An integrator that fits out surf lagoons and large bathing ponds needs an unmanned battery boat that cleans the lagoon's floor. Sand, leaves and sludge settle there every day. Draining a lagoon costs a week of income, and divers are slow. The integrator programs a route for each customer's lagoon, delivers the boat, and leaves it to one attendant who isn't a technician.

The boat works at night in chlorinated or slightly salty water of 5 to 30 °C, and stands in the sun by day. Floors are concrete or liner, with kerbs, loose stones and some holes deeper than the working range. Nothing may be lost in a hole. The attendant empties the dirt without tools. He also wheels the boat alone to its shed, through a gate. Bathers use the same water, so the supply stays at 24 V. A stop button on the boat must halt every drive, and loss of the radio must halt propulsion and cleaning.

| Need | Target or limit |
|---|---|
| Volume | 30 a year |
| Water depth worked | 0.4 to 1.5 m |
| Cleaned strip | at least 0.55 m |
| Area rate | 500 m²/h |
| Wet dirt held | 10 kg |
| Running time, all drives at rated load | 2 h |
| Recharge from the site's 24 V, 20 A charger | within 8 h |
| Overall width | at most 0.95 m |
| Mass, complete | at most 95 kg |
| Force to lift the boat for wheeling | at most 250 N |
| Works cost | €9,000, with tooling paid back over 60 boats |

---

**What the lagoon asks for**

500 m²/h over a 0.55 m strip is 0.25 m/s. At 0.3 m/s, a carriage face of 0.13 m² and a wetted hull face of 0.06 m² drag about 10 N (½ × 1000 × 1.2 × 0.19 × 0.3²). Wind, turning and scrubbing need far more. I choose a propeller motor of 2.5 N·m at 1,800 rpm, for an estimated thrust of 135 N and 240 N at peak. The structure is sized for the peak when pushing straight ahead.

**1. Push the floor tool without tipping the hull**

Batteries, radio and satellite receivers stay afloat, and only a suction carriage goes down.
- A crawler would put 25 kg of batteries and all the electronics under water, where radio and satellites fail.
- A towed carriage can't be placed or backed.
- A rigid mast at 1.5 m puts 135 N × 1.3 m = 176 N·m on the hull, which would pitch a hull of this size more than 10°.

Two links, free to pivot at both ends, carry the push as compression. Pivots 2,005 mm apart reach 1.5 m at about 41°.

The link rods are 12 mm stainless. Each buckles at π² × 193,000 × 1,018 / 2,005² = 480 N. If one takes the whole peak at 41°, it sees 240 / cos 41° = 320 N. A 10 mm rod would buckle at 230 N.

**2. Don't lose the carriage in a hole**

A 1,540 mm tether runs from the bow handle to a lug on the carriage. It comes taut in about 1.7 m of water, before the pump cable does. Horns on the lower link eyes then rest on the cross tube and keep the carriage level. A 3.4 l foam float under the hood lifts 33 N and leaves about 105 N of carriage weight in the water.

**3. Lift dirt without sending it through the pump**

One pump drawing through a filter would choke as the filter fills. Four small pumps would need four sealed motors and drivers, which the cost aim rules out. One pump therefore feeds four jet nozzles, and what their mouths collect bypasses it. Only dirt from between the inner mouths that fits the strainer's 5 mm slots passes through.
- 21 m³/h through four 16 mm nozzles gives 7.3 m/s. Each jet should draw about as much water again, 1.5 l/s.
- That water rises at 0.56 m/s in a 134 × 20 mm rubber mouth, 4 mm off the floor. The mouth folds over stones.
- The pump motor gives 1.25 N·m at 3,000 rpm, or 393 W. The water takes about 172 W at 3 m of head.
- The pump draws through slots of 15 × 5 mm, mostly in the strainer's side, where leaves on the floor can't cover them.
- Four felt bags of about 4 l each trail behind. A slide-on clip shuts each tail.

The brush loosens the dirt. A round belt from one wheel turns it, with pulleys of 72 and 36 mm, so it needs no motor. Its tips sweep aft over the floor at 2 × 44/50 − 1 = 0.76 of travelling speed. The belt slips if the brush jams.

**4. Turn a train nearly three metres long**

Two fixed motors 0.6 m apart, sharing 135 N, turn the boat with 40 N·m. One steered motor sits 2.05 m behind the carriage wheels and gives up to 276 N·m, with one pod and one controller.
- Thrust passes through the column's axis, so steering meets little but seals, bearings, cord and the water on pod and fin. The gear motor gives 0.5 N·m × 12.07, about 5.4 N·m after losses, at 5 rpm.
- Stops at 175° each way protect the cord and keep the absolute encoder within one turn.
- The column is 29/21 mm aluminium tube. Fully lowered at peak thrust it carries 240 N × 0.57 m = 137 N·m, or 79 MPa. Its keyway lies on the neutral axis.
- The sleeve's bearings are 76 mm apart. The lower one then takes about 2.1 kN, to be confirmed against its static rating.
- The pod's barrel is steel, because it closes the magnets' circuit.

The housing tips forward on a pin to stow the motor, and pedals release it. Two horns carry the stowed pod. An aluminium bridge leads the mount's moment into the hull's sides and transom, past the lid's 3.5 mm skin.

**5. Balance afloat against weight in the hand**

Two 12.8 V, 100 Ah batteries in series stand forward, to balance the motor at the stern. Ashore they lie 0.82 m ahead of the wheels, and alone put 25 × 9.81 × 0.82 / 1.21 = 166 N on the bow handle. Level trim asks for that, so the force in the hand stays open until the lifting bar below is drawn.

Plywood on two ash bearers keeps the electrics above bilge water. The bilge hose rises 145 mm over its outlet through a vented loop, because a hanging carriage with full bags brings the waterline close to that outlet.

**6. Make faults end in a dead propeller**

- The stop button breaks the contactor's coil and the steering supply. The controller drops the coil if the radio is lost.
- Depth and stow switches in series open the same coil when the column is raised or the mount tilted.
- The pump's driver stays dry in the hull. Its three phases leave by a bow plug and a free cable.
- A coiled cord follows the column, and a loop ahead of the motor controller pays out for stowing.

**Making thirty a year**

- Hull, lid and hood: ASA, vacuum-formed over one male tool each. Injection tools of this size would never pay back over 60 boats, and hand laminating costs labour on each one. Forming asks for draft and rounded edges.
- Carriage frame: 3 mm 316 sheet, laser-cut, bent and TIG welded, with a sawn cross tube.
- Covers, steering housing, volute, impeller and propeller: PA12 powder printing, without tools. Bearing seats are machined afterwards.
- Shafts, pod and pump housings: turned. The barrel's ends are bored after welding.
- Nozzles and pipework: turned and sawn PVC, cemented.
- Suction mouths: compression-moulded EPDM.
- Bought: motors, drivers, batteries, bearings, seals, wheels, castor, brush, pipe fittings, valves, switches and receivers.

**Assembly and service**

1. Weld the carriage frame; fit castor, wheels, skids and upper clamp halves.
2. Lift the cemented manifold into the clamps from below; add volute and pump.
3. Fit brush and belt, then hood, mouths and bags.
4. Bond bearers and stern beam into the hull; fit axles, floor, electrics, batteries and bridge; screw on the lid.
5. Bolt on the mount, then pass the pod's column up through the steering sleeve.
6. Pin the links, plug in the pump and tie the tether.

Fuses, control box and bilge pump are reached through a hatch. Changing batteries needs the lid off, and the motor's leads unplug at the stern beam.

**Check against the brief**

- Volume, 30 a year: met; only the forming and the rubber mouths need shaped tools.
- Depth: reach met, from about 6° of link at 0.4 m to 41° at 1.5 m. There the links lift the stern with 135 N × tan 41° = 117 N at rated thrust, so trim is to be tested.
- Strip: to be tested. Brush and mouths span 0.65 m, but between the two inner mouths lie 102 mm where only the pump's strainer draws.
- Area rate: to be tested; 0.65 m at 0.25 m/s would give 585 m²/h.
- Dirt: met by volume, about 16 l for 10 kg.
- Running time: 100 Ah / (24 + 20 + 0.5 A for steering) = 2.2 h with new batteries, less the electronics' share, to be tested.
- Recharge: to be tested. 100 Ah / 20 A = 5 h plus the final taper, but the charging socket and its fuse are rated at just 20 A and have no margin. Hours at full load can overheat them. A fuse should carry at most 80% of its rating for that long, so it must go up to 20 / 0.8 = 25 A, and the socket and its lead to at least that.
- Width: met, 0.83 m over the carriage axles.
- Mass: to be weighed. The parts add up to roughly 90 kg without the lifting bar and motor catch, which leaves little margin.
- Lifting force: missed, about 270 N, and on a one-hand grip. A rigid pull-out bar for both hands must take over the lifting, 0.4 m farther forward: 270 × 1.21 / 1.61 = 203 N, which leaves 47 N for the bar's own weight and errors in the estimate, to be measured on the first boat.
- Wheeling alone: not shown. The bags end 0.26 m ahead of the handle, so the bar would lie over them. They must come off first, by their hand-levered neck bands, and the bar's shape must leave him room to walk.
- 24 V supply: met, 2 × 12.8 = 25.6 V nominal.
- Water and sun: not shown. ASA, 316 and zinc anodes suit them, but the closed hull's heat while charging by day must be worked out against the batteries' limit.
- Kerbs, stones and liner: to be tested. The kerb that the 50 mm castor can climb must be worked out, and routes kept off higher ones.
- Stop button and radio loss: provided for, to be tested.
- Holes: the tether holds the carriage; to be tested.
- Emptying without tools: met, the tail clips slide off by hand.
- Cost: not costed; parts, labour and tooling must be priced against the €9,000 before release. The formed shells, single pump, single steered motor and belt-driven brush serve it.

Weak spots, all still open:
- The printed latch hooks share 240 × 614 / 66 = 2.2 kN at peak reverse thrust with the column fully down. Their roots are estimated at 45 MPa, close to PA12's strength, so they need thicker roots or metal hooks, and then a load test.
- If the carriage jams sideways, rated side thrust puts about 380 MPa in the link rods and would probably bend them. In ordinary turns the wheels slide first, at about 150 MPa. Tubes of 20 × 2 mm, with eyes to suit, must replace the rods: at equal mass they see 380 × 170 / 464 = 139 MPa. The controller must also bar peak thrust sideways.
- Only the column's hand-tightened clamp keeps the stowed pod from sliding aft off the horns. Left loose, it could drop the motor on a hand or foot when the bow is lifted, so a catch must close behind the pod by itself and open only by hand.

Open points, which the model below doesn't show yet:
- Motor catch, link tubes, stronger latch hooks and charging circuit: no release without them, for safety.
- Lifting bar: also needed before release, because the 250 N limit stands.

design.py (build123d, millimetres) builds the pieces and their assembly, and ends with product, the parts list, where each made piece names the folder of its shop programs. Its other words: bodies: what moves as one, the first standing still; joins: how the copies of a body hold; joints: a tree, each at 0 in the pose drawn; after: joints that move first; holds_by: the pair that keeps a setting, or hand, or load; stops: copies that meet at the end of a range; loops: pins that close a linkage; couples: gears, screws, belts and cables; rolls: how it runs on the floor; springs: their two ends; cables: drawn only; order: each copy with the way it comes from, and how far; show: about six seconds of the product at work; along: threaded on before the wire is fixed; yearly: how many are made in a year; spec: the ratings, loads, sizes and flows of such a product; drives: what moves each axis; tools: tool points with their payload; balances: it walks, flies, swims or balances. Part 1 of 6:

FILE: design.py
"""Lagoon cleaning robot: a battery boat with a steered motor pushes a suction carriage on two hinged links."""

import functools
import math
from bisect import bisect
from itertools import accumulate
from math import atan2, cos, degrees, hypot, pi, radians, sin, sqrt, tan

from build123d import *

# x runs from the bow to the motor; z = 0 is the floor of the lagoon.

LOW = (Align.CENTER, Align.CENTER, Align.MIN)
HIGH = (Align.CENTER, Align.CENTER, Align.MAX)
BOTH = (-1, 1)
UP, DOWN, AFT, FORE, NEAR, FAR = (0, 0, 1), (0, 0, -1), (1, 0, 0), (-1, 0, 0), (0, -1, 0), (0, 1, 0)
CLEAR = {3: 3.4, 4: 4.5, 5: 5.5, 6: 6.6, 8: 9, 10: 10.5}  # clearance holes
CLINCH_M6 = (6, 8.7, 11, 4)  # thread, shank, body, height
INSERT_M4 = (4, 5, 8)  # thread, hole, length

# ---------------------------------------------------------------- hull and lid
RIM = 470  # top of the lid's rim
LID_LENGTH, LID_HALF, BOW_HALF, TAPER_LENGTH = 1340, 361, 275, 276
SKIRT, SKIRT_DRAFT, LID_RADIUS = 20, 4, 10
LID_WALL = HULL_WALL = 3.5
HUMP_START, RIDGE_X, RIDGE_HEIGHT, HUMP_END = 140, 775, 117, 1038
DECK_HEIGHT, DECK_END, DECK_DRAFT = 42, 1316, 4
FLANK_HALF, FLANK_DRAFT = (266, 312), 15  # the hump's foot, at its start and at the deck's end
DECK = RIM + DECK_HEIGHT
HATCH, HATCH_FLANGE, HATCH_PROUD, HATCH_DEEP = (186, 426, 24), 17, 3, 16  # in the middle of the hump's aft slope, over fuses and control box
HATCH_X, HATCH_FALL, HATCH_CUT = (RIDGE_X + HUMP_END) / 2, degrees(atan2(RIDGE_HEIGHT - DECK_HEIGHT, HUMP_END - RIDGE_X)), (183, 428, 24)  # the cut-out, seen from above
FRAME_THICK, FRAME_INSETS, LID_SCREW_INSET = 9, (11.5, 30), 17  # screw frame under the rim
LID_SCREWS = [(0.5,), (0.1, 0.3, 0.5, 0.7, 0.9), (0.17, 0.5, 0.83), (0.1, 0.3, 0.5, 0.7, 0.9), (0.5,), (0.05, 0.33, 0.67, 0.95)]  # along each side of the rim
GASKET_THICK, GASKET_GAP, STOP_INSET = 3, 2, 22.5  # the screws clamp through a solid strip, and the gasket lies inside them
FLANGE = RIM - LID_WALL - FRAME_THICK - GASKET_GAP
FLANGE_INSET, FLANGE_RADIUS, HULL_INSET, HULL_DRAFT, BOW_RAKE, HULL_RADIUS = 6, 14, 35, 3, 16, 12
KEEL, KEEL_HALF, BILGE_ANGLE = 205, 215, 22  # under water
KEEL_START, KEEL_END, BOW_FOOT = 270, 1168, 298
STEP_X, SHELF, TRANSOM_X = 1246, 316, 1310  # the step under the stern
# fittings in the bow wall: y, z, hole
SOCKET, ISOLATOR, STOP_BUTTON = (-150, 398, 50), (172, 420, 22.3), (152, 364, 22.3)
CHARGE_SOCKET, VENT = (212, 376, 20.3), (-218, 420, 16.3)
SOCKET_BOLTS, PLUG_SHROUD = 60, 42  # IEC 60309-2, extra-low voltage, 32 A
ROPE, ROPE_HALF, ROPE_Z, GRIP_Z, GRIP_D, GRIP_LENGTH, TETHER = 6, 55, 428, 326, 16, 84, 4
OUTLET, BRIDGE_BOLT = (303, 365, 16.3), (1146, 399, CLEAR[6])  # in the side walls: x, z, hole
TRANSOM_BOLT_Y = 150  # two more bolts of the bridge
SEAL = 1  # bonded sealing washers under the heads of bolts that pass a wet wall
# inside the hull
BEARER, BEARER_X, BEARER_Y, FLOOR_X, FLOOR_HALF, PLY = 30, 290, 195, (250, 965), 280, 12
BEARER_Z = KEEL + HULL_WALL
FLOOR = BEARER_Z + BEARER + PLY
FLOOR_SCREWS = [(x, side * BEARER_Y) for x in (315, 630, 945) for side in BOTH]
BATTERY, BATTERY_X, POST, POST_HEIGHT = (175, 330, 220), (360, 555), (55, 125), 12  # 12.8 V 100 Ah, M8 terminals; forward, to balance the motor
CHOCK_RIM, STRAP, STRAP_THICK = 16, 25, 1.5
FOAM, FOAM_X, FOAM_Y = (590, 96, 180), 630, 254
DUCT, DUCT_X, DUCT_Z = (200, 37, 75), 545, 326
AERIAL_AT, HEADING_AT, HEADING = (RIDGE_X, -222, FLOOR + FOAM[2]), (375, -254, FLOOR + FOAM[2]), (64, 22)  # the second antenna lies a metre ahead of the head's
HOSE_Y, HOSE_Z, SIPHON_X, SIPHON_FOOT, SIPHON_SPAN, SIPHON_LEG = -186, 390, 715, 440, 50, 45  # the bilge hose rises through a vented loop, 145 over its outlet
BEAM_X, BEAM_Z, BEAM_HALF, BEAM_HIGH, BEAM_BEVEL = 1250, SHELF + HULL_WALL, 300, 45, 17  # in the corner of step and transom
CONNECTOR, CONNECTOR_AT, CONNECTOR_FEET, MOTOR_PLUG = (40, 150, 30), (1272, 36), [(0, j * 84) for j in BOTH], (36, 72, 28)
BRIDGE_X, BRIDGE_THICK, BRIDGE_HALF, BRIDGE_KNEE, BRIDGE_FOOT, BRIDGE_LIP = (1083, 1292), 4, 225, 430, 380, 36
BOX, BOX_AT, BOX_WALL, BOX_SPLIT = (150, 220, 90), (865, -60), 3, 72
BOX_GLANDS, BOX_GLAND_Z = {"aerial": -68, "heading": -40, "pump": -11, "supply": 14, "stop": 39, "coil": 64, "mount": 89}, 52
BOX_FEET = [(i * 50, j * 118) for i in BOTH for j in BOTH]
GEAR_PLATE, GEAR_PLATE_Z, STANDOFF = (128, 198, 3), 12, 7
PLATE_SCREWS = [(i * 56, j * 91) for i in BOTH for j in BOTH]
BOARD, BOARD_AT, BOARD_HOLES = (100, 70, 1.6), (-4, 54), [(i * 45, j * 30) for i in BOTH for j in BOTH]
BOARD_PLUGS = {"supply": (35, -23), "stop": (36, -11), "coil": (36, -1), "mount": (36, 17), "computer": (-12, -29), "pump": (10, -29)}
COMPUTER, COMPUTER_AT, COMPUTER_HOLES = (85, 56, 1.6), (-18, -12), [(x, j * 24.5) for x in (-39, 19) for j in BOTH]
RADIO, RADIO_AT, RADIO_HOLES = (66, 42, 22), (-6, -68), [(i * 38, 0) for i in BOTH]
DRIVER, DRIVER_AT, DRIVER_FEET = (80, 110, 52), (710, -135), [(0, j * 62) for j in BOTH]
FUSE_AT, CONTACTOR_AT, FUSE_BLOCK_AT, BILGE_PUMP_AT = (725, 172), (795, 108), (890, 132), (1060, -95)
FUSE_FEET, CONTACTOR_FEET, FUSE_BLOCK_FEET = [(i * 52, 0) for i in BOTH], [(0, j * 36) for j in BOTH], [(0, j * 56) for j in BOTH]

# ---------------------------------------------------------------- wheels and links
WHEEL_D, WHEEL_WIDE, PIN, JOURNAL = 100, 32, 12, 11.9
AXLE_X, AXLE_Z, BOAT_WHEEL_Y = 1274, 250, 314
SHEET = 3  # the carriage's stainless sheet
BRACKET_Y, BRACKET_WIDE, BRACKET_THICK, BRACKET_BOLTS, BACKING = (205, 293), 28, 5, (222, 276), (26, 70, 6)
PAD_THICK, PAD_GAP = 2, 1.6  # rubber under the brackets and the mount, free and squeezed
AXLE_BODY, AXLE_THREAD, AXLE_CLIP = 16, 18, (12, 23, 1.3)  # DIN 6799 12
LINK_Y, LINK_ROD = 346, 12
LINK_FOOT = (-729, 156)  # x, z of the pivots on the carriage
EYE_THICK, EYE_D, EYE_BORE, EYE_REACH, EYE_SHANK, ROD_START = 20, 27, 16, 50, 20, 20
EYE_SOCKET, ROD_PIN, ROD_PIN_AT = (LINK_ROD + 0.1, 31), 4, 12  # the rod's plain end is bonded and pinned in the eye
BUSH_FLANGE, BUSH_LENGTH = 2.7, 9.5
LINK_LENGTH = hypot(AXLE_X - LINK_FOOT[0], AXLE_Z - LINK_FOOT[1])
LINK_ANGLE = degrees(atan2(AXLE_Z - LINK_FOOT[1], AXLE_X - LINK_FOOT[0]))
ROD_LENGTH = round(LINK_LENGTH - 2 * ROD_START)
ROD_GAP = (LINK_LENGTH - ROD_LENGTH) / 2
CLIP_HOLE, PIN_SHOULDER = 3.2, 30
LINK_SWING, EYE_HORN = 48, (10, 17)  # there the eye's horn lies on the cross tube, between these heights over the pin

# ---------------------------------------------------------------- motor mount, about the column's axis at the channel's underside
MOUNT_Z, MOUNT_PAD_X, MOUNT_PAD_HALF = DECK + PAD_GAP, (-314, -92), 44
COLUMN_X, COLUMN, COLUMN_BORE = 1390, 29, 21
CHANNEL_X, CHANNEL_HALF, CHANNEL_HIGH, CHANNEL_THICK, COLUMN_SLOT = (-316, 100), 51, 60, 3, 48
MOUNT_BOLTS = [(x, side * 33) for x in (-240, -118) for side in BOTH]  # M6
DECK_GLANDS = [(-275, y) for y in (-24, 0, 24)]
PIVOT, STOW_STOP, PIVOT_D = (-107, 48), (-155, 42), 10
LATCH, LATCH_D, LATCH_END, LATCH_TRAVEL, SPRING_POST, SPRING_Y = (-41, 14.5), 10, 6, 10, (15, 14.5), 60
HOOK_Y, HOOK_REACH, HOOK_PLAY, HOOK_FOOT, WINDOW, WINDOW_X = (26, 44), 10.5, 0.5, -4, (40, 90, 6), -28
HOOK_SHANK, HOOK_ROOT = (16, 26), 4  # its depth at the foot and at the tub; the radius in its throat
SPRING_D, SPRING_WIRE, SPRING_FREE = 8, 0.8, 38
PEDAL, PEDAL_SHAFT, CRANK, CRANK_D, PAD, PAD_Y, PEDAL_PIN_Y = (-302, 18), 8, (4, 22), 8, (-44, 34), 66, 61
HOOD_SCREW, COVER_SCREWS, HORN_SCREWS = (-262, 51), [(-205, 50), (56, 44)], [(72, 46), (90, 46)]
CONTROLLER, CONTROLLER_AT, CONTROLLER_FEET = (56, 62, 30), (-170, -15), [(-35, 0), (35, 0)]
CONTROLLER_STUDS = [(CONTROLLER_AT[0] + x, CONTROLLER_AT[1] + y) for x, y in CONTROLLER_FEET]
COVER_WALL, COVER_TURN = 2.5, 45  # the side covers lie corner to corner in the printer
COVER_ROWS = [(-322, 46, 24), (-300, 68, 29), (-276, 78, 31), (-236, 73, 31), (-170, 63, 30), (-70, 62, 30), (30, 65, 30), (68, 66, 29), (96, 58, 27), (126, 40, 23)]  # x, height, width
COVER_STEP = (102, 28)  # x and z of the step in the tail
HOOD = [(-322, -20), (-222, -20), (-222, 70), (-262, 79, 110), (-316, 68, 36), (-322, 26, 30)]
HOOD_PANEL, HOOD_PANEL_Z = (36, 26, 0.8), 34  # wide, high, deep
HORN_X, HORN_TIP, HORN_TOP = 104, 16, 114.5  # half a millimetre under the stowed pod
HORN = [(62, 34, 4), (100, 34, 4), (100, 62, 20), (HORN_X + HORN_TIP / 2, HORN_TOP, 3), (HORN_X - HORN_TIP / 2, HORN_TOP, 3), (82, 66, 14), (62, 58, 4)]
HOUSING_X, HOUSING_HALF, HOUSING_WALL, HOUSING_EDGE = (-108, 48), 45, 3, 11
HOUSING_UNDER, HOUSING_FLOOR, HOUSING_SPLIT, HOUSING_TOP, HOUSING_HUMP = 20, 25, 62, 104, 117
HOUSING_SCREWS, HOUSING_BOSS, HOUSING_DOWEL, HOUSING_RIB = [(-61, -35), (-61, 35), (37, -34), (37, 34)], 18, 12, 14
HOUSING_CHEEK, CHEEK_END = 8, -20  # the side walls are thickened inward between the pivot and the bearings
HOUSING_GASKET, HOUSING_GAP, HOUSING_SPIGOT, HOUSING_LIP = 2, 1.4, 7, 2  # foam, free and squeezed; the cover's lip and dowels enter the tub
GREASE_SCREWS, GREASE_SINK, GREASE_BOSS = [((HOUSING_X[0], 28, 96), FORE), ((22, -HOUSING_HALF, 74), NEAR)], 2.5, 9  # place and way
CORD, STEERING_LEAD = 12, 5  # two cores of 6 mm2 and five for signals; five cores
CORD_BOSS, CORD_HOLE, CORD_GRIP = (-76, 28), CORD + 4, (22, 32)
CORD_EXIT_Z, LEAD_EXIT_Y, LOOP_Z, LOOP_SLACK = 32, 12, 22, 22  # both lie in a loop ahead of the controller, which pays out 44 for stowing
# steering gears and bearings
FAST_MODULE, MOTOR_TEETH, IDLER_TEETH = 0.8, 17, 54
SLOW_MODULE, PINION_TEETH, OUTPUT_TEETH, BACKLASH = 1, 20, 76, 0.1
IDLER_X = -SLOW_MODULE * (PINION_TEETH + OUTPUT_TEETH) / 2
MOTOR_X = IDLER_X - FAST_MODULE * (MOTOR_TEETH + IDLER_TEETH) / 2
GEAR_Z, GEAR_WIDE, IDLER_WIDE, IDLER_HUB, IDLER_PIN = 26.5, 10, 6, 12, 6
MOTOR_PLATE_Z, MOTOR_OFFSET, PLATE_POSTS = 47, 7, [(-42, -33), (-42, 33)]
MOTOR_SCREWS = [(MOTOR_X + MOTOR_OFFSET + 15.5 * cos(radians(a)), 15.5 * sin(radians(a))) for a in (60, 120, 240, 300)]
SLEEVE_BEARING, SLEEVE_BEARINGS_Z, SLEEVE_SEALS_Z, SLEEVE_Z = (40, 52, 7), (12, 88), (5, 97), (5, 118)
SLEEVE_FLOAT = 0.6  # room over the upper bearing, so that the screws don't load the balls
SLEEVE_BODY, SLEEVE_LAND = 43, 39.9  # the bearings slide over the seals' lands, and are tight on their own seats only
STEER_SWING, STOP_RING, STOP_RING_Z, STOP_TOOTH, STOP_HALF = 175, (55, 8), 72, (34.5, 38.5), 2.5  # two teeth meet between these radii; half a tooth's angle
ENCODER, ENCODER_Z, READER, READER_X, READER_FEET = (45, 64, 8), 52, (14, 16, 10), -40, [(0, j * 12) for j in BOTH]
COLLAR_Z, COLLAR_SCREW_Z, CLAMP = (105, 176), 112, (25, 158)
KEY, KEY_LENGTH, KEY_SUNK, DEPTH_MARK = 6, 25, 2, 10  # DIN 6885 A, on the far side of the column
# Two magnet switches in series hold the contactor in, only while the mount is latched down and the column is no higher than its mark
MAGNET, COLLAR_MAGNET, PROBE, PROBE_X, STOW_SWITCH, STOW_SWITCH_AT = (8, 3), (16.5, 124), (6, 330), 6, (28, 18, 7), (-85, -30)
HEAD_Z, NECK_Z, COLUMN_TOP, HEAD_BOLT_Z, HEAD_WALL = 966, 880, 940, 908, 3
HEAD_ROWS = [(-108, -67, 67, -23, 22, (3.6, 2.3), 0), (-10, -70, 70, -24, 22, (3.6, 2.3), 0), (10, -70, 70, -24, 22, (3.6, 2.3), 0), (108, -64, 64, -22, 21, (3.6, 2.3), 0)]
HEAD_END, HEAD_SCREWS, HEAD_CORD, HEAD_PAD = 86, [(i * 42, j * 50) for i in BOTH for j in BOTH], (37, 25), -26
HEAD_CROWN, HEAD_PANEL, HEAD_PANEL_X = (150, 86, 27), (44, 40, 1), 34  # the raised top and its recess
HEAD_SEAL, HEAD_SEAL_WIDE, HEAD_LEDGE, NECK_RING_Z = (200, 120), 5, 4, 890
GNSS_X, GNSS_SCREWS, TERMINAL_SCREWS, HEAD_SHELF = -60, [(-60, -22), (-60, 22)], [(20, -24), (-18, 24)], -6
CARRIER, CARRIER_X, TERMINALS, TERMINALS_Y, POD_WIRE, WIRE_APART = (76, 66, 2), 10, (28, 18, 12), 24, 4.5, 5.5
WIRES_AT = [(-WIRE_APART, side * 3) for side in BOTH]  # side by side, ahead of the head's bolt
COIL, COIL_R, COIL_Z, COIL_TURNS = (10, 52), 27, (714, 840), 10

# ---------------------------------------------------------------- pod, along its axis from the column; under water
POD_Z, POD_D, POD_BORE, BARREL, SPIGOT = 138, 80, 72, (-40, 100), 10
MAGNET_BORE, BARREL_LAND = 71.2, 12  # the barrel's ends are bored to size after welding
NOSE_TIP, TAIL_END, TAIL_D, TIE_Y, TIE_SEAT = -125, 140, 74, 30, 119
BRUSH_PLATE_SCREWS = [(16, 16), (-16, -16)]
FRONT_BEARING_Z, REAR_BEARING_Z, POD_SEALS_Z = -46, 90, (124, 131)
POD_WAVE, PUMP_WAVE = (23, 27.6, 1.4), (17.8, 21.6, 1.2)  # wave washers that take up the shafts' end float: bore, outside, fitted height
BOSS_D, BOSS_Z, BOSS_SOCKET, BOSS_RING, BOSS_SCREW = 40, (30, 80), 30, 25, 12  # the last three are depths under the boss's top
SKEG, SKEG_THICK = [(10, -40), (70, -124, 10), (94, -124, 6), (84, -40)], 4  # reaches 10 lower than the blades
DRIVE_PIN_Z, HUB_Z, PROP_SEAT, PROP_Z, PROP_PITCH = 146, (142, 180), 165, 158, 102
BLADE_ROWS = [(24, 34, 9, 0), (45, 48, 7, 2), (70, 54, 5, 8), (92, 42, 3.6, 17), (105, 24, 2.8, 25), (109, 10, 2.2, 28)]  # radius, chord, thickness, sweep
PROP_THREAD, PROP_ANODE, SHAFT_END = (9.525, 1.058), (10, 25, 8), 187  # 3/8-24 UNF

# ---------------------------------------------------------------- carriage
WEDGE_REAR, WEDGE_EDGE, WEDGE_TILT = -779, 68, 4  # the lower edge, which rises toward the nose
WEDGE_LENGTH, WEDGE_HEIGHT, WEDGE_HALF, WEDGE_SLOPE = 424, 108, 374, 4
WEDGE_WALL, WEDGE_DRAFT, WEDGE_RADIUS, NOSE_RADIUS = 3, 3, 9, 28
SIDE = 359  # inside of the side plates
CROSS_TUBE, CROSS_WALL, CROSS_AT, CROSS_VENT = 20, 1.5, (-760, 166), 200
SIDE_PLATE = [(-1180, 100, 3), (-1180, 124, 8), (-1160, 134, 20), (-770, 161, 2), (-770, 178, 2), (-690, 178, 14), (-616, 128, 14), (-616, 34, 12), (-690, 34, 20), (-772, 68, 20), (-1090, 92, 0), (-1094, 76, 2), (-1176, 76, 3)]
WHEEL_X, WHEEL_Y = -655, 387
CASTOR_X, CASTOR_HIGH, CASTOR_TRAIL, CASTOR_D, CASTOR_HOLES, CASTOR_BLOCK = -1140, 70, 23, 50, 48, (66, 66, 10)
NOSE_BEAM, DECK_BEAM, TOP_FLANGE = (-1174, -1100), (-782, -862), 32  # free edge and web
BATTEN, WEDGE_SCREW_Y = (24, 680, 10), (-302, -53, 53, 302)  # bonded under the wedge; a driver passes between the brush's tufts
BRUSH_X, BRUSH_D, BRUSH_LENGTH, BRUSH_CORE, CORE_HALF = -1035, 88, 666, 36, 343
SKID_X, SKID_FOOT, BLOCK_THICK, BLOCK_BOLTS, BLOCK_BOLT_Z, BLOCK_FOOT = -819, 40, 10, 30, 104, 14
BRUSH_PLAY = 1.5  # at each end, since the plastic core grows in warm water
BRUSH_SET, BLOCK_STRAP = 3, (46, 16, 5)  # up and down, in slots; a tapped strap spreads the screws' load on the acetal
# The far wheel turns the brush at twice its own speed, so that the tips sweep aft over the floor at three quarters of the speed of travel
BELT, BELT_Y, PULLEY_WIDE, WHEEL_PULLEY, BRUSH_PULLEY, PULLEY_PIN = 4, 366.5, 7.5, 72, 36, (3, 30)  # diameters at the cord's middle
WHEEL_WEB, WHEEL_HUB, WHEEL_RECESS, PULLEY_SCREWS = 16, 34, 70, [(26 * cos(radians(a)), 26 * sin(radians(a))) for a in (0, 120, 240)]
# The float brings the carriage's weight under water to 105 N, just behind the tether's eye, so that it hangs level on the links' stops
FLOAT, FLOAT_X, TETHER_EYE, TETHER_LUG, TETHER_HOLE = (84, 676, 60), -1023, (-835, 185), (22, 5, 8), 25  # the lug's width, thickness and eye; its hole in the wedge
ANODE, ANODE_AT = (70, 15), (-836, 188.5)  # zinc, for the frame and the pump's aluminium
# pipes and pump
PIPE, PIPE_WALL, PIPE_Z, MANIFOLD_X, BRANCHES = 50, 2.5, 90, -945, (-259, -118, 118, 259)
FITTING_D, SOCKET_START, SOCKET_END = 61, 26, 57  # ISO 727 solvent sockets, 50 mm
# A jet of 7.3 m/s, with 0.28 of the throat's area, draws as much water again: 1.5 l/s a mouth with clean bags, 1.2 with 3 kPa on the felt.
VENTURI_D, VENTURI_LENGTH, VENTURI_SOCKET, NOZZLE, NOZZLE_END, JET_CHAMBER = 60, 106, 20, 16, 50, 44
PICKUP, PICKUP_AT, PICKUP_FOOT, PICKUP_TOP = 32, 67, 44, PIPE_Z - 17
PICKUP_X, TUBE_X = MANIFOLD_X + SOCKET_START + PICKUP_AT, MANIFOLD_X + SOCKET_START + VENTURI_LENGTH - VENTURI_SOCKET
TUBE_LENGTH, THROAT, THROAT_ENTRY, DIFFUSER, DIFFUSER_LENGTH, FLAP_SOCKET = 190, 30, 10, 44, 90, 20  # an entry cone, three diameters of throat, a cone of 9 degrees
TUBE_SEAT, TUBE_BEAD = (56, 32), (58, 5)  # the bag's seat and the bead behind it: diameter and length
MOUTH, MOUTH_WALL, MOUTH_GAP, MOUTH_TOP, MOUTH_BAND = (20, 134), 2.5, 4, 59, 9  # with the pump's bell, the four mouths span the brush
MOUTH_NECK, MOUTH_THROAT, MOUTH_GATE = PICKUP - 0.4, (58, 9), (100, 8)  # stretched over the pickup; width and depth where it swells; the gate in the leading lip lets leaves in
CLIP_X, DECK_PLATE_Z, TONGUE = -802, PIPE_Z + 33, 58
# Four closed clamps on the outlet tubes and two on the manifold, 143 ahead, take under 100 N each with full bags.
CLIP_BAND, CLIP_GAP, CLIP_SCREW_Y, CLIP_THREAD, FRONT_CLIP_Y, MANIFOLD_BEAM = (20, 2), 3, 35, 8, sum(BRANCHES[2:]) / 2, (-18, 12, 25)  # the beam's web, free edge and height
PUMP_X, PUMP_SCREW_R, PUMP_FLANGE, PUMP_SPIGOT = -690, 47, 106, 50
PUMP_SCREWS = [(PUMP_SCREW_R * cos(radians(a)), PUMP_SCREW_R * sin(radians(a))) for a in range(45, 360, 90)]
CHAMBER_D, CHAMBER_Z, VOLUTE_WALL = 104, (62, 113), 5
NECK_ROWS, FEED_SOCKET = [(0, -28), (-30, -26), (-60, -14), (-85, -3), (-105, 0)], 37
FEED_RING, FEED_SCREW, FEED_BOSS, FEED_HOLE = 19, 10, 35, 3.6  # ring and screw from the socket's floor, so that the pipe's hole lies inside the seal
FEED_LEAD, FEED_SINK = (4, 15), 5  # length and angle of the pipe's lead-in for the ring, to ISO 3601-2; the hole passes the ring, and is countersunk
BELL_LUGS = [(61 * cos(radians(a)), 61 * sin(radians(a))) for a in (15, 135, 255)]
BELL_Z, BELL_MOUTH, BELL_EYE, BELL_WALL = 14, 108, 62, 3
BELL_SLOT, BELL_FLOOR_SLOTS, BELL_SIDE_SLOTS = (15, 5), [(40, 24), (22, 11)], [(26, 40), (45, 40)]  # shorter than a nozzle is wide; radius or height, and count
IMPELLER_D, IMPELLER_Z, IMPELLER_SEAT, IMPELLER_SHOULDER, IMPELLER_PIN_Z = 80, (76, 104), 86, 91, 101
CAN_D, CAN_Z, CAN_SPIGOT, STATOR_Z, GLAND_R = 80, (131, 190), 12, (150, 168), 23
FACE_SEAL, SEAL_SEAT, SEAT_RING = (24, 13), (26, 5.5), (22, 4.5)  # mechanical seal for a 12 mm shaft: diameter and fitted length
SEAL_SEAT_Z, PUMP_SEAL_Z, PUMP_BEARINGS_Z = IMPELLER_Z[1] + FACE_SEAL[1], 125.5, (133, 177)
BAG_X, BAG_WALL, BAG_SEAM, BAG_TAIL, NECK_BAND, TAIL_CLIP = -760, 2, 10, 24, (12, 12), (16, 9)  # the band's place and width; the clip's depth and height
BAG_ROWS = [(0, 28, 28), (14, 28, 28), (28, 28, 28), (46, 31, 32), (75, 40, 43), (122, 52, 56), (192, 58, 62), (282, 58, 56), (382, 58, 43), (472, 58, 26), (512, 58, 16), (540, 58, 8)]  # inside: length, half width, half height


# ================================================================ helpers
def slope(angle):
    return tan(radians(angle))


def at(x, y, z, way=(0, 0, 1), across=None):
    """A place whose z axis points the given way."""
    return Location(Plane((x, y, z), x_dir=across or ((0, 0, 1) if abs(way[0]) > 0.9 else (1, 0, 0)), z_dir=way))


def inset_points(points, by):
    """A counter-clockwise polygon with each side moved inward."""
    out = []
    for a, b, c in zip(points[-1:] + points[:-1], points, points[1:] + points[:1]):
        u, v = (Vector(*b[:2]) - Vector(*a[:2])).normalized(), (Vector(*c[:2]) - Vector(*b[:2])).normalized()
        shift = Vector(-u.Y - v.Y, u.X + v.X) * (by / (1 + u.dot(v)))
        out.append((b[0] + shift.X, b[1] + shift.Y, *(r - by * (1 if u.cross(v).Z > 0 else -1) for r in b[2:])))
    return out


def outline(points, radius=0):
    """A polygon with rounded corners; a third number is that corner's own radius."""
    with BuildSketch() as shape:
        flat = [p[:2] for p in points]
        turn = sum(a[0] * b[1] - a[1] * b[0] for a, b in zip(flat, flat[1:] + flat[:1]))
        Polygon(*(flat if turn > 0 else flat[::-1]), align=None)
        for p in points:
            if r := p[2] if len(p) > 2 else radius:
                fillet(shape.vertices().sort_by_distance((p[0], p[1], 0))[0], r)
    return shape.sketch


def bent(points, thick):
    """The section of a bent sheet that lies to the left of a line, with an inner radius of one thickness."""
    ways = [(Vector(*b) - Vector(*a)).normalized() for a, b in zip(points, points[1:])]
    near, far = [], []
    for p, u, v in zip(points, ways[:1] + ways, ways + ways[-1:]):
        shift, turn = Vector(-u.Y - v.Y, u.X + v.X) * (thick / (1 + u.dot(v))), u.cross(v).Z
        radii = (0, 0) if abs(turn) < 1e-6 else (2 * thick, thick) if turn > 0 else (thick, 2 * thick)
        near.append((*p, radii[0]))
        far.append((p[0] + shift.X, p[1] + shift.Y, radii[1]))
    return outline(near + far[::-1])


def rod(place, d, length, mode=Mode.ADD):
    """A cylinder that starts at a place."""
    with Locations(place):
        Cylinder(d / 2, length, align=LOW, mode=mode)


def drill(place, d, depth):
    """A hole that goes in at a place, against its z axis."""
    with Locations(place):
        Cylinder(d / 2, depth, align=HIGH, mode=Mode.SUBTRACT)


def cross_hole(place, d, length):
    with Locations(place):
        Cylinder(d / 2, length, mode=Mode.SUBTRACT)


def block(x, y, z, mode=Mode.ADD):
    """A box between two values on each axis."""
    with Locations((min(x), min(y), min(z))):
        Box(abs(x[1] - x[0]), abs(y[1] - y[0]), abs(z[1] - z[0]), align=Align.MIN, mode=mode)


def steps(z, *stages, edge=0.5, inside=False):
    """A stepped profile as (z, diameter), from stages (diameter, end) or (diameter, diameter at the end, end), with each outer corner chamfered."""
    sign, points = -1 if inside else 1, []
    for k, stage in enumerate(stages):
        d0, d1, end = stage[0], stage[-2], stage[-1]
        cut = [k == 0 or sign * (d0 - stages[k - 1][-2]) > 2.5 * edge, k == len(stages) - 1 or sign * (d1 - stages[k + 1][0]) > 2.5 * edge]
        cut = [c and d0 == d1 and d0 > 0 and edge > 0 for c in cut]
        points += [(z, d0 - sign * 2 * edge), (z + edge, d0)] if cut[0] else [(z, d0)]
        points += [(end - edge, d1), (end, d1 - sign * 2 * edge)] if cut[1] else [(end, d1)]
        z = end
    return [p for k, p in enumerate(points) if k == 0 or p != points[k - 1]]


def turned(outside, bore=(), grooves=()):
    """A round piece about z. A third number in a point is the radius of the arc that ends there; a groove is (from, to, diameter)."""
    inner = list(bore) or [(outside[0][0], 0), (outside[-1][0], 0)]
    loop = list(outside) + inner[::-1] + [outside[0]]
    with BuildPart() as piece:
        with BuildSketch(Plane.XZ):
            with BuildLine():
                for a, b in zip(loop, loop[1:]):
                    if len(b) > 2:
                        RadiusArc((a[1] / 2, a[0]), (b[1] / 2, b[0]), -b[2])
                    elif a[:2] != b[:2]:
                        Line((a[1] / 2, a[0]), (b[1] / 2, b[0]))
            make_face()
            for z0, z1, d in grooves:
                with Locations((d / 2, z0)):
                    Rectangle(10, z1 - z0, align=Align.MIN, mode=Mode.SUBTRACT)
        revolve(axis=Axis.Z)
    return piece.part


def ring(bore, d, length, z=0):
    return turned([(z, d), (z + length, d)], [(z, bore), (z + length, bore)])


def teeth(module, count):
    """Involute spur teeth of 20 degrees, one of them on +x."""
    pitch, base = module * count / 2, module * count / 2 * cos(radians(20))
    root, tip = pitch - 1.25 * module, pitch + module + 0.05
    involute = lambda r: sqrt(max(r * r / base**2 - 1, 0)) - atan2(sqrt(max(r * r - base**2, 0)), base)
    half = lambda r: (pi * module / 2 - BACKLASH) / (2 * pitch) + involute(pitch) - involute(r)
    spot = lambda r, a: (r * cos(a), r * sin(a))
    low = max(base, root)
    edges = []
    for k in range(count):
        a, after = 2 * pi * k / count, 2 * pi * (k + 1) / count
        for side in BOTH:
            edges.append(Edge.make_three_point_arc(*(spot(r, a + side * half(r)) for r in (low, (low + tip) / 2, tip))))
            if low > root:
                edges.append(Edge.make_line(spot(root, a + side * half(low)), spot(low, a + side * half(low))))
        edges += [Edge.make_line(spot(tip, a - half(tip)), spot(tip, a + half(tip))), Edge.make_line(spot(root, a + half(low)), spot(root, after - half(low)))]
    return Wire(edges)


def facet(point, normal, inset):
    """Cuts away what lies beyond a plane, on both sides of the centreline."""
    for side in BOTH if normal[1] else (1,):
        way = Vector(normal[0], side * normal[1], normal[2]).normalized()
        split(bisect_by=Plane(Vector(point[0], side * point[1], point[2]) - way * inset, z_dir=way), keep=Keep.BOTTOM)


def above(edges, z):
    return [e for e in edges if e.bounding_box().max.Z > z + 0.01]


def level(edges, z):
    return [e for e in edges if abs(e.bounding_box().max.Z - z) < 0.02 and abs(e.bounding_box().min.Z - z) < 0.02]


def creases(part):
    """The edges at which two faces meet at an angle."""
    faces = {}
    for face in part.faces():
        for edge in face.edges():
            faces.setdefault(edge, []).append(face)
    return [e for e, pair in faces.items() if len(pair) == 2 and pair[0].normal_at(e @ 0.5).dot(pair[1].normal_at(e @ 0.5)) < 0.999]


def section(x, y0, y1, z0, z1, n, mid, slope, side):
    """The outline across X at x: y0 to y1 wide at height mid, z0 to z1 high. n: 2 an ellipse, 3 full, 6 nearly square; (above, below) if they differ. Both halves lean in from mid by slope, the draft."""
    y, half, edges = (y0 + y1) / 2, (y1 - y0) / 2, []
    for high, power in zip((z1 - mid, z0 - mid), n if isinstance(n, tuple) else (n, n)):
        if abs(high) < 1e-6:
            edges.append(Edge.make_line((x, y1, mid), (x, y0, mid)))
            continue
        lean = min(slope * abs(high), 0.6 * half)
        turns = [k * math.pi / 400 for k in range(401)]
        rise = [abs(math.sin(t)) ** (2 / power) if 0 < k < 400 else 0 for k, t in enumerate(turns)]
        fine = [Vector(x, y + (half - lean * r) * math.copysign(abs(math.cos(t)) ** (2 / power), math.cos(t)), mid + high * r) for t, r in zip(turns, rise)]
        run = [0, *accumulate((b - a).length for a, b in zip(fine, fine[1:]))]
        spots = [(bisect(run, s := run[-1] * k / 12) - 1, s) for k in range(1, 12)]
        points = [fine[0], *(fine[i] + (fine[i + 1] - fine[i]) * ((s - run[i]) / (run[i + 1] - run[i])) for i, s in spots), fine[-1]]
        ways = [Vector(0, -lean, way * high).normalized() * (run[-1] / 12) for way in (1, -1)]
        edges.append(Edge.make_spline(points, ways, parameters=list(range(13)), scale=False))
    return Wire([edges[side < 0], Edge.make_line((x, y0, mid), (x, y1, mid))] if side else edges)


def rounded(s, depth, how):
    """Rows that close the end s over depth: a "dome", a barrel about "y" or "z" (which narrows at its tip, for draft), or "flat" with an edge of that radius."""
    x, y0, y1, z0, z1, n, mid = s
    y, out = (y0 + y1) / 2, []
    for f in (0.12, 0.2, 0.3, 0.4, 0.5, 0.6, 0.7, 0.8, 0.87, 0.93, 0.97, 0.99, 1):
        fy, fz = {"dome": (f, f), "y": (1, f), "z": (f, 1 - (1 - f) ** 4 * 1.3), "flat": (1, 1)}[how]
        edge = abs(depth) * (1 - f) * (how == "flat")
        out.append((x + depth * (1 - math.sqrt(1 - f * f)), y + (y0 - y) * fy + edge, y + (y1 - y) * fy - edge, mid + (z0 - mid) * fz + edge, mid + (z1 - mid) * fz - edge, n, mid))
    return out


def even(rows):
    """Rows at even steps, on curves that pass through the given ones and never overshoot them: a loft through uneven sections bulges."""
    flat = [(*r[:5], *(r[5] if isinstance(r[5], tuple) else (r[5], r[5])), r[6]) for r in rows]
    steps = [math.hypot(b[0] - a[0], max(abs(v - u) for u, v in zip(a[1:5], b[1:5]))) for a, b in zip(flat, flat[1:])]
    rates = [[(v - u) / h for u, v in zip(a, b)] for a, b, h in zip(flat, flat[1:], steps)]
    slopes = [rates[0], *([2 * p * q / (p + q) if p * q > 0 else 0 for p, q in zip(a, b)] for a, b in zip(rates, rates[1:])), rates[-1]]
    out, count = [], 22
    for i in range(count):
        s, k = i * sum(steps) / (count - 1), 0
        while k < len(steps) - 1 and s > steps[k]:
            s, k = s - steps[k], k + 1
        t, h = s / steps[k], steps[k]
        r = [(1 + 2 * t) * (1 - t) ** 2 * a + t * (1 - t) ** 2 * h * p + t * t * (3 - 2 * t) * b + t * t * (t - 1) * h * q for a, b, p, q in zip(flat[k], flat[k + 1], slopes[k], slopes[k + 1])]
        out.append((*r[:5], (r[5], r[6]), r[7]))
    return out


def laid(rows, wall, start, end, past):
    rows = [(*r[:5], r[5] if len(r) > 5 else 2.5, r[6] if len(r) > 6 else (r[3] + r[4]) / 2) for r in rows]
    if wall:
        slope = lambda k, i: (rows[min(k + 1, len(rows) - 1)][i] - rows[max(k - 1, 0)][i]) / (rows[min(k + 1, len(rows) - 1)][0] - rows[max(k - 1, 0)][0])
        rows = [(r[0], *(r[i] + wall * math.hypot(1, slope(k, i)) * (1 if i % 2 else -1) for i in range(1, 5)), *r[5:]) for k, r in enumerate(rows)]
    for way, how in ((1, start), (-1, end)):
        first, rest = (rows[0], rows[1:]) if way > 0 else (rows[-1], rows[-2::-1])
        first = (first[0] + way * (wall if how else -past * bool(wall)), *first[1:])
        rows = ((rounded(first, way * max(how[0] - wall, 1), how[1]) if how else [first]) + rest)[::way]
    return even(rows)


def body(rows, wall=0.0, start=None, end=None, side=0, past=1.0, draft=1.5, at=Plane.XY):
    """A smooth solid along X through rows (x, y0, y1, z0, z1, n, mid); n and mid may be left off; mid = z0 (a flat bottom) is for solid bodies with square or dome ends only.
    start, end: (depth, "dome", "y", "z" or "flat") closes that end inside the first or last x, round or with an edge radius, and the next row lies further in than depth; None cuts it square and leaves it open.
    With wall: the room inside, which runs past an open end. side: 1 or -1 gives only what lies above or below mid; a room then reaches 1 past it, so that a half shell is the one less the other. at: where X, Y and Z lie."""
    rows = [(*r[:6], r[6] - side * bool(wall)) for r in laid(rows, wall, start, end, past)]
    near = [(rows[max(k - 1, 0)], rows[min(k + 1, len(rows) - 1)]) for k in range(len(rows))]
    steep = [min(math.hypot(1, max(abs(b[1] - a[1]), abs(b[2] - a[2])) / (b[0] - a[0])), 4) for a, b in near]
    return Solid.make_loft([at * section(*r, math.tan(math.radians(draft)) * s, side) for r, s in zip(rows, steep)])


# ================================================================ hull and lid
def bow(y, z, inward=0):
    """A place on the bow wall, facing out; its x axis runs up the wall."""
    out = Vector(-cos(radians(BOW_RAKE)), 0, -sin(radians(BOW_RAKE)))
    return Location(Plane(Vector(HULL_INSET + (FLANGE - z) * slope(BOW_RAKE), y, z) - out * inward, x_dir=(out.Z, 0, -out.X), z_dir=out))


def side_y(z):
    return LID_HALF - HULL_INSET - (FLANGE - z) * slope(HULL_DRAFT)


def flank(x, z, side, inward=0):
    """A place on a side wall, facing out."""
    out = Vector(0, side * cos(radians(HULL_DRAFT)), -sin(radians(HULL_DRAFT)))
    return Location(Plane(Vector(x, side * side_y(z), z) - out * inward, x_dir=AFT, z_dir=out))


def transom_x(z):
    return TRANSOM_X - (FLANGE - z) * slope(HULL_DRAFT)


def bridge_bolts():
    """One in each side and two in the transom, facing out."""
    x, z, _ = BRIDGE_BOLT
    out = (cos(radians(HULL_DRAFT)), 0, -sin(radians(HULL_DRAFT)))
    return [flank(x, z, side) for side in BOTH] + [at(transom_x(z), side * TRANSOM_BOLT_Y, z, out, FAR) for side in BOTH]


def lid_plan(inset):
    half = [(0, -BOW_HALF), (TAPER_LENGTH, -LID_HALF), (LID_LENGTH, -LID_HALF)]
    return inset_points(half + [(x, -y) for x, y in half[::-1]], inset)


def lid_screws():
    corners = [Vector(*p) for p in lid_plan(LID_SCREW_INSET)]
    return [tuple(a + (b - a) * share)[:2] for a, b, shares in zip(corners, corners[1:] + corners[:1], LID_SCREWS) for share in shares]


def socket_bolts():
    return [bow(*SOCKET[:2]) * Pos(i * SOCKET_BOLTS / 2, j * SOCKET_BOLTS / 2) for i in BOTH for j in BOTH]


def lid_holes():
    """Place and diameter of each hole, about the lid's origin."""
    return [(at(COLUMN_X + x, y, DECK_HEIGHT), d) for spots, d in ((MOUNT_BOLTS, CLEAR[6]), (DECK_GLANDS, 16.3)) for x, y in spots]


def hatch_place():
    """About the lid's origin, facing out."""
    return Location((HATCH_X, 0, (RIDGE_HEIGHT + DECK_HEIGHT) / 2), (0, HATCH_FALL, 0))


def hull_holes():
    """Place and diameter of each hole in the walls, about the hull's origin."""
    holes = [(bow(y, z), d) for y, z, d in (SOCKET, ISOLATOR, STOP_BUTTON, CHARGE_SOCKET, VENT)]
    holes += [(place, CLEAR[5]) for place in socket_bolts()] + [(bow(side * ROPE_HALF, ROPE_Z), ROPE + 0.5) for side in BOTH]
    holes += [(flank(*OUTLET[:2], -1), OUTLET[2])] + [(place, BRIDGE_BOLT[2]) for place in bridge_bolts()]
    holes += [(at(AXLE_X, side * y, SHELF, DOWN), CLEAR[6]) for y in BRACKET_BOLTS for side in BOTH]
    return [(Pos(0, 0, -FLANGE) * place, d) for place, d in holes]


@functools.cache
def lid_body(inset, below=0):
    """The lid as a solid, about the bow end of the rim's top; with an inset it is the room inside."""
    sunk, rise = -15, RIDGE_HEIGHT / (RIDGE_X - HUMP_START)
    with BuildPart() as hump:
        with BuildSketch(Plane.XZ):
            side_view = [(HUMP_START + sunk / rise, sunk), (DECK_END + (DECK_HEIGHT - sunk) * slope(DECK_DRAFT), sunk), (DECK_END, DECK_HEIGHT), (HUMP_END, DECK_HEIGHT), (RIDGE_X, RIDGE_HEIGHT)]
            add(outline(inset_points(side_view, inset)))
        extrude(amount=LID_HALF, both=True)
        facet((HUMP_START, FLANK_HALF[0], 0), ((FLANK_HALF[0] - FLANK_HALF[1]) / (DECK_END - HUMP_START), 1, slope(FLANK_DRAFT)), inset)
        across = hump.edges().filter_by(Axis.Y)
        fillet(across.sort_by(Axis.Z)[-1], 70 - inset)
        fillet(hump.edges().filter_by(Axis.Y).sort_by_distance((HUMP_END, 0, DECK_HEIGHT))[0], 90 + inset)
        fillet([e for e in above(hump.edges(), 0) if e.center().X > DECK_END - 10 and e.bounding_box().size.Z > 20], 16 - inset)
        fillet([e for e in hump.edges() if e.center().Z > DECK_HEIGHT - inset - 1 and abs(e.center().Y) > 1], LID_RADIUS - inset)
    with BuildPart() as lid:
        with BuildSketch(Plane.XY.offset(-SKIRT - below)):
            add(outline(lid_plan(inset - below * slope(SKIRT_DRAFT))))
        with BuildSketch(Plane.XY.offset(-inset)):
            add(outline(lid_plan(inset + (SKIRT - inset) * slope(SKIRT_DRAFT))))
        loft(ruled=True)
        fillet([e for e in lid.edges() if e.bounding_box().size.Z > 5], 16 - inset)
        fillet(level(lid.edges(), -inset), LID_RADIUS - inset)
        add(hump.part)
        rim = [f for f in lid.faces().filter_by(Plane.XY) if f.inner_wires()][0]
        fillet(rim.inner_wires()[0].edges(), 4 + inset)
    return lid.part


def make_lid():
    with BuildPart() as lid:
        add(lid_body(0))
        add(lid_body(LID_WALL, 1), mode=Mode.SUBTRACT)
        add([place * Solid.make_cylinder(d / 2, 10, Plane.XY.offset(-8)) for place, d in lid_holes()], mode=Mode.SUBTRACT)
        with BuildSketch():
            with Locations((HATCH_X, 0)):
                RectangleRounded(*HATCH_CUT)
        extrude(amount=RIDGE_HEIGHT, mode=Mode.SUBTRACT)
    return lid.part


@functools.cache
def hull_body(inset, margin):
    """The hull as a solid under a slab that is its flange, about the bow end of the flange's top; with an inset it is the room inside."""
    keel, shelf, foot = KEEL - FLANGE, SHELF - FLANGE, BOW_FOOT - FLANGE
    plan, under = lid_plan(HULL_INSET), inset - HULL_WALL
    bow, stern = plan[0][0], TRANSOM_X
    with BuildPart() as hull:
        with BuildSketch(Plane.XZ):
            side_view = [(bow - 10 * slope(BOW_RAKE), 10), (bow - foot * slope(BOW_RAKE), foot), (KEEL_START, keel), (KEEL_END, keel), (STEP_X, shelf),
                         (stern + shelf * slope(HULL_DRAFT), shelf), (stern + 10 * slope(HULL_DRAFT), 10)]
            add(outline(inset_points(side_view, inset)))
        extrude(amount=LID_HALF, both=True)
        facet((0, LID_HALF - HULL_INSET, 0), (0, 1, -slope(HULL_DRAFT)), inset)
        taper = Vector(BOW_HALF - LID_HALF, TAPER_LENGTH).normalized()
        facet((*plan[-1], 0), (taper.X, taper.Y, -slope(HULL_DRAFT)), inset)
        facet((0, KEEL_HALF, keel), (0, slope(BILGE_ANGLE), -1), inset)
        side = LID_HALF - HULL_INSET
        knuckles = [(bow - foot * slope(BOW_RAKE), 0, foot), (stern, 0, shelf)]
        for y in BOTH:
            knuckles += [(KEEL_START - 30, y * (KEEL_HALF + 35), keel + 14), (KEEL_END + 14, y * (KEEL_HALF + 50), keel + 20), (plan[1][0], y * side, keel / 3)]
        fillet([hull.edges().sort_by(lambda e: e.distance_to(p))[0] for p in knuckles], HULL_RADIUS + 8 - inset)
        fillet(hull.edges().sort_by_distance((STEP_X, 0, shelf))[0], 8 + inset)
        fillet([e for e in creases(hull.part) if e.bounding_box().min.Z < 0], HULL_RADIUS - inset)
        split(bisect_by=Plane.XY.offset(under), keep=Keep.BOTTOM)
        with BuildSketch(Plane.XY.offset(under)):
            add(outline(lid_plan(FLANGE_INSET - margin), FLANGE_RADIUS + margin))
        extrude(amount=HULL_WALL + margin)
        flange = [f for f in hull.faces().filter_by(Plane.XY) if f.inner_wires()][0]
        fillet(flange.inner_wires()[0].edges(), 3 + inset)
    return hull.part


def make_hull():
    with BuildPart() as hull:
        add(hull_body(0, 0))
        add(hull_body(HULL_WALL, 20), mode=Mode.SUBTRACT)
        add([place * Solid.make_cylinder(d / 2, 8, Plane.XY.offset(-6)) for place, d in hull_holes()], mode=Mode.SUBTRACT)
        add([Solid.make_cylinder(CLEAR[4] / 2, 8, Plane((x, y, -6))) for x, y in lid_screws()], mode=Mode.SUBTRACT)
    return hull.part


def rim_strip(outer, inner, thick, hole=0):
    with BuildPart() as strip:
        with BuildSketch():
            add(outline(lid_plan(outer), 9))
            add(outline(lid_plan(inner), 4), mode=Mode.SUBTRACT)
            if hole:
                with Locations(*lid_screws()):
                    Circle(hole / 2, mode=Mode.SUBTRACT)
        extrude(amount=thick)
    return strip.part


def make_lid_frame():
    return rim_strip(*FRAME_INSETS, FRAME_THICK, INSERT_M4[1])


def make_lid_stop():
    return rim_strip(FRAME_INSETS[0], STOP_INSET, GASKET_GAP, CLEAR[4])


def make_lid_gasket():
    return rim_strip(STOP_INSET + 1, FRAME_INSETS[1], GASKET_THICK)


def make_handle_grip():
    return ring(ROPE, GRIP_D, GRIP_LENGTH, -GRIP_LENGTH / 2)


# ================================================================ inside the hull
def make_bearer():
    with BuildPart() as bearer:
        block((0, FLOOR_X[1] - BEARER_X), (-BEARER / 2, BEARER / 2), (0, BEARER))
        for x, _ in FLOOR_SCREWS[::2]:
            drill(at(x - BEARER_X, 0, BEARER), 2.8, 22)
    return bearer.part


def beam_section():
    """About the axle's plane, on the step; the bevel clears the hull's corner."""
    back = lambda z: round(transom_x(BEAM_Z + z) - HULL_WALL / cos(radians(HULL_DRAFT)) - AXLE_X, 2)
    return [(BEAM_X - AXLE_X, 0), (back(0) - BEAM_BEVEL, 0), (back(BEAM_BEVEL), BEAM_BEVEL), (back(BEAM_HIGH), BEAM_HIGH), (BEAM_X - AXLE_X, BEAM_HIGH)]


BEAM_BOLTS = [(side * y, 0) for side in BOTH for y in BRACKET_BOLTS]
BEAM_PILOTS = [(-CONNECTOR_AT[1] - y, CONNECTOR_AT[0] + x - AXLE_X) for x, y in CONNECTOR_FEET]


def make_stern_beam():
    """Bonded to step and transom, it takes the moments of both axle brackets off the hull's skin; x runs along it and y aft."""
    with BuildPart() as beam:
        with BuildSketch(Plane.YZ):
            add(outline(beam_section()))
        extrude(amount=BEAM_HALF, both=True)
        for spots, d, depth in ((BEAM_BOLTS, CLEAR[6], BEAM_HIGH), (BEAM_PILOTS, 2.8, 15)):
            for x, y in spots:
                drill(at(x, y, BEAM_HIGH), d, depth)
    return beam.part

def floor_fixings():
    """Where wood screws hold the electric parts."""
    parts = ((FUSE_AT, FUSE_FEET), (CONTACTOR_AT, CONTACTOR_FEET), (FUSE_BLOCK_AT, FUSE_BLOCK_FEET), (DRIVER_AT, DRIVER_FEET), (BOX_AT, BOX_FEET))
    return [(x + u, y + v) for (x, y), feet in parts for u, v in feet]


def make_floor_board():
    with BuildPart() as board:
        with BuildSketch():
            with Locations((sum(FLOOR_X) / 2, 0)):
                RectangleRounded(FLOOR_X[1] - FLOOR_X[0], 2 * FLOOR_HALF, 12)
            with Locations(*[(x, side * (BATTERY[1] / 2 + 1)) for x in BATTERY_X for side in BOTH]):
                SlotOverall(STRAP + 14, 12, mode=Mode.SUBTRACT)
            with Locations(*floor_fixings()):
                Circle(1.4, mode=Mode.SUBTRACT)
        extrude(amount=-PLY)
        with Locations(*[(x, y, 0) for x, y in FLOOR_SCREWS]):
            CounterSinkHole(CLEAR[4] / 2, 4.2, counter_sink_angle=90)
    return board.part


def make_battery_chock():
    long, wide = BATTERY_X[1] - BATTERY_X[0] + BATTERY[0] + 2 * CHOCK_RIM, BATTERY[1] + 2 * CHOCK_RIM + 6
    with BuildPart() as chock:
        with BuildSketch():
            RectangleRounded(long, wide, 8)
            with GridLocations(BATTERY_X[1] - BATTERY_X[0], 0, 2, 1):
                RectangleRounded(BATTERY[0] + 1, BATTERY[1] + 1, 4, mode=Mode.SUBTRACT)
                RectangleRounded(STRAP + 6, BATTERY[1] + 10, 2, mode=Mode.SUBTRACT)
        extrude(amount=PLY)
    return chock.part


def make_buoyancy_block():
    with BuildPart() as foam:
        Box(*FOAM, align=LOW)
    return foam.part


def make_motor_bridge():
    """Carries the mount's bolts into both sides of the hull and the transom, and lifts out with the lid; about the column's axis at the deck's underside."""
    top, t = DECK - LID_WALL, BRIDGE_THICK
    x0, x1 = (x - COLUMN_X for x in BRIDGE_X)
    half = [(side_y(z) - HULL_WALL / cos(radians(HULL_DRAFT)), z - top) for z in (BRIDGE_FOOT, BRIDGE_KNEE)] + [(BRIDGE_HALF, 0)]
    with BuildPart() as bridge:
        with BuildSketch(Plane.YZ.offset(x0)):
            add(bent(half + [(-y, z) for y, z in half[::-1]], t))
        extrude(amount=x1 - x0)
        with BuildSketch(Plane.XZ):
            add(bent([*[(transom_x(z) - HULL_WALL / cos(radians(HULL_DRAFT)) - COLUMN_X, z - top) for z in (BRIDGE_FOOT, top)], (x0 - 2 * t, 0), (x0 - 2 * t, -BRIDGE_LIP)], t))
        extrude(amount=BRIDGE_HALF - 20, both=True)
        with BuildSketch():
            with Locations(*MOUNT_BOLTS):
                Circle(CLINCH_M6[1] / 2)
            with Locations(DECK_GLANDS[1]):
                SlotCenterToCenter(DECK_GLANDS[2][1] - DECK_GLANDS[0][1], 26, rotation=90)
        extrude(amount=-t, mode=Mode.SUBTRACT)
        for place in bridge_bolts():
            cross_hole(Pos(-COLUMN_X, 0, -top) * place, CLINCH_M6[1], 30)
    return bridge.part


def gear_plate_holes():
    """Standoffs for the two boards."""
    return [(x + u, y + v) for (x, y), holes in ((BOARD_AT, BOARD_HOLES), (COMPUTER_AT, COMPUTER_HOLES)) for u, v in holes]


def make_gear_plate():
    with BuildPart() as plate:
        with BuildSketch():
            RectangleRounded(*GEAR_PLATE[:2], 6)
            for spots, d in ((PLATE_SCREWS, CLEAR[4]), (gear_plate_holes(), 4.2), ([(RADIO_AT[0] + u, RADIO_AT[1] + v) for u, v in RADIO_HOLES], 3)):
                with Locations(*spots):
                    Circle(d / 2, mode=Mode.SUBTRACT)
        extrude(amount=GEAR_PLATE[2])
    return plate.part


def make_controller_board():
    with BuildPart() as board:
        with BuildSketch():
            Rectangle(*BOARD[:2])
            with Locations(*BOARD_HOLES):
                Circle(1.6, mode=Mode.SUBTRACT)
        extrude(amount=BOARD[2])
    return board.part


# ================================================================ axles and links
def make_axle_bracket():
    """About the axle, at the inner leg's outside."""
    wide, top, r = BRACKET_Y[1] - BRACKET_Y[0], SHELF - PAD_GAP - AXLE_Z, BRACKET_WIDE / 2
    with BuildPart() as bracket:
        with BuildSketch(Plane.YZ):
            add(bent([(wide, -r - 2), (wide, top), (0, top), (0, -r - 2)], BRACKET_THICK))
        extrude(amount=r, both=True)
        fillet(bracket.edges().filter_by(Axis.Y).group_by(Axis.Z)[0], 8)
        cross_hole(at(0, 0, 0, FAR), AXLE_BODY + 0.3, 3 * wide)
        for y in BRACKET_BOLTS:
            drill(at(0, y - BRACKET_Y[0], top), CLEAR[6], BRACKET_THICK)
    return bracket.part


def bolt_plate(thick, hole):
    with BuildPart() as plate:
        with BuildSketch():
            RectangleRounded(*BACKING[:2], 5)
            with GridLocations(0, BRACKET_BOLTS[1] - BRACKET_BOLTS[0], 1, 2):
                Circle(hole / 2, mode=Mode.SUBTRACT)
        extrude(amount=thick)
    return plate.part


def make_backing_plate():
    return bolt_plate(BACKING[2], 6)


def make_bracket_pad():
    return bolt_plate(PAD_THICK, CLEAR[6])


BOAT_SHOULDER, WHEEL_SHOULDER, BRACKET_CLIPS_Y = BOAT_WHEEL_Y - WHEEL_WIDE / 2 - 0.3, SIDE + SHEET, (BRACKET_Y[0] - 0.5 - AXLE_CLIP[2], BRACKET_Y[1] + 0.5)
BOAT_CLIP_Y, WHEEL_CLIP_Y = LINK_Y + EYE_THICK / 2 + BUSH_FLANGE + 4.5, WHEEL_Y + WHEEL_WIDE / 2 + 4.5
BOAT_BODY, WHEEL_BODY = BOAT_SHOULDER - BRACKET_Y[0], WHEEL_Y - WHEEL_WIDE / 2 - 0.3 - WHEEL_SHOULDER
BOAT_AXLE = dict(outside=steps(-6, (AXLE_BODY, BOAT_BODY), (JOURNAL, BOAT_BODY + 72), edge=0.6),
                 grooves=[(y - BRACKET_Y[0], y - BRACKET_Y[0] + AXLE_CLIP[2] + 0.05, AXLE_CLIP[0]) for y in BRACKET_CLIPS_Y])
WHEEL_AXLE = dict(outside=steps(-AXLE_THREAD, (10, 0), (AXLE_BODY, WHEEL_BODY), (JOURNAL, WHEEL_BODY + 43), edge=0.6), grooves=[(-2.5, 0, 7.8)])


def pinned_axle(profile, clip):
    with BuildPart() as axle:
        add(turned(**profile))
        cross_hole(at(0, 0, clip, AFT), CLIP_HOLE, 20)
    return axle.part


def make_boat_axle():
    """A stub in both legs of its bracket, from the inner one; the room between the two stubs is free for the propeller to swing."""
    return pinned_axle(BOAT_AXLE, BOAT_CLIP_Y - BRACKET_Y[0])


def make_wheel_axle():
    """From the shoulder that is clamped: an M10 tail, the body, the wheel's journal."""
    return pinned_axle(WHEEL_AXLE, WHEEL_CLIP_Y - WHEEL_SHOULDER)


def make_link_rod():
    with BuildPart() as link:
        add(turned(steps(0, (LINK_ROD, ROD_LENGTH))))
        for z in (ROD_PIN_AT, ROD_LENGTH - ROD_PIN_AT):
            cross_hole(at(0, 0, z, AFT), ROD_PIN, 2 * LINK_ROD)
    return link.part


def make_link_eye():
    """About its bore; the rod goes in from +x. At the carriage its horn is the link's stop."""
    face, (low, high) = CROSS_AT[0] + CROSS_TUBE / 2 - LINK_FOOT[0], EYE_HORN
    with BuildPart() as eye:
        with BuildSketch():
            Circle(EYE_D / 2)
            Rectangle(EYE_REACH, EYE_SHANK, align=(Align.MIN, Align.CENTER))
            fillet(vertices().filter_by_position(Axis.X, 1, EYE_D / 2), 12)
            fillet(vertices().group_by(Axis.X)[-1], 1.5)
            add(outline([(0, 0), (0, EYE_SHANK / 2), (face + 6, high + 2, 3), (face, high + 2, 2), (face, low, 3), (face / 2, -2)]), rotation=-LINK_ANGLE - LINK_SWING)
            Circle(EYE_BORE / 2, mode=Mode.SUBTRACT)
        extrude(amount=EYE_THICK / 2, both=True)
        drill(at(EYE_REACH, 0, 0, AFT), *EYE_SOCKET)
        cross_hole(at(ROD_GAP + ROD_PIN_AT, 0, 0, FAR), ROD_PIN, 2 * EYE_SHANK)
    return eye.part


LINK_BUSH = dict(outside=steps(-BUSH_LENGTH, (EYE_BORE + 0.06, 0), (22, BUSH_FLANGE), edge=0.4), bore=steps(-BUSH_LENGTH, (PIN + 0.12, BUSH_FLANGE), edge=0.4, inside=True))


def make_link_bush():
    return turned(**LINK_BUSH)


# ================================================================ motor mount
def across(x, z, y=0):
    """A place on a line that crosses the channel, with its z axis toward the nearer side."""
    return at(x, y, z, NEAR if y < 0 else FAR)
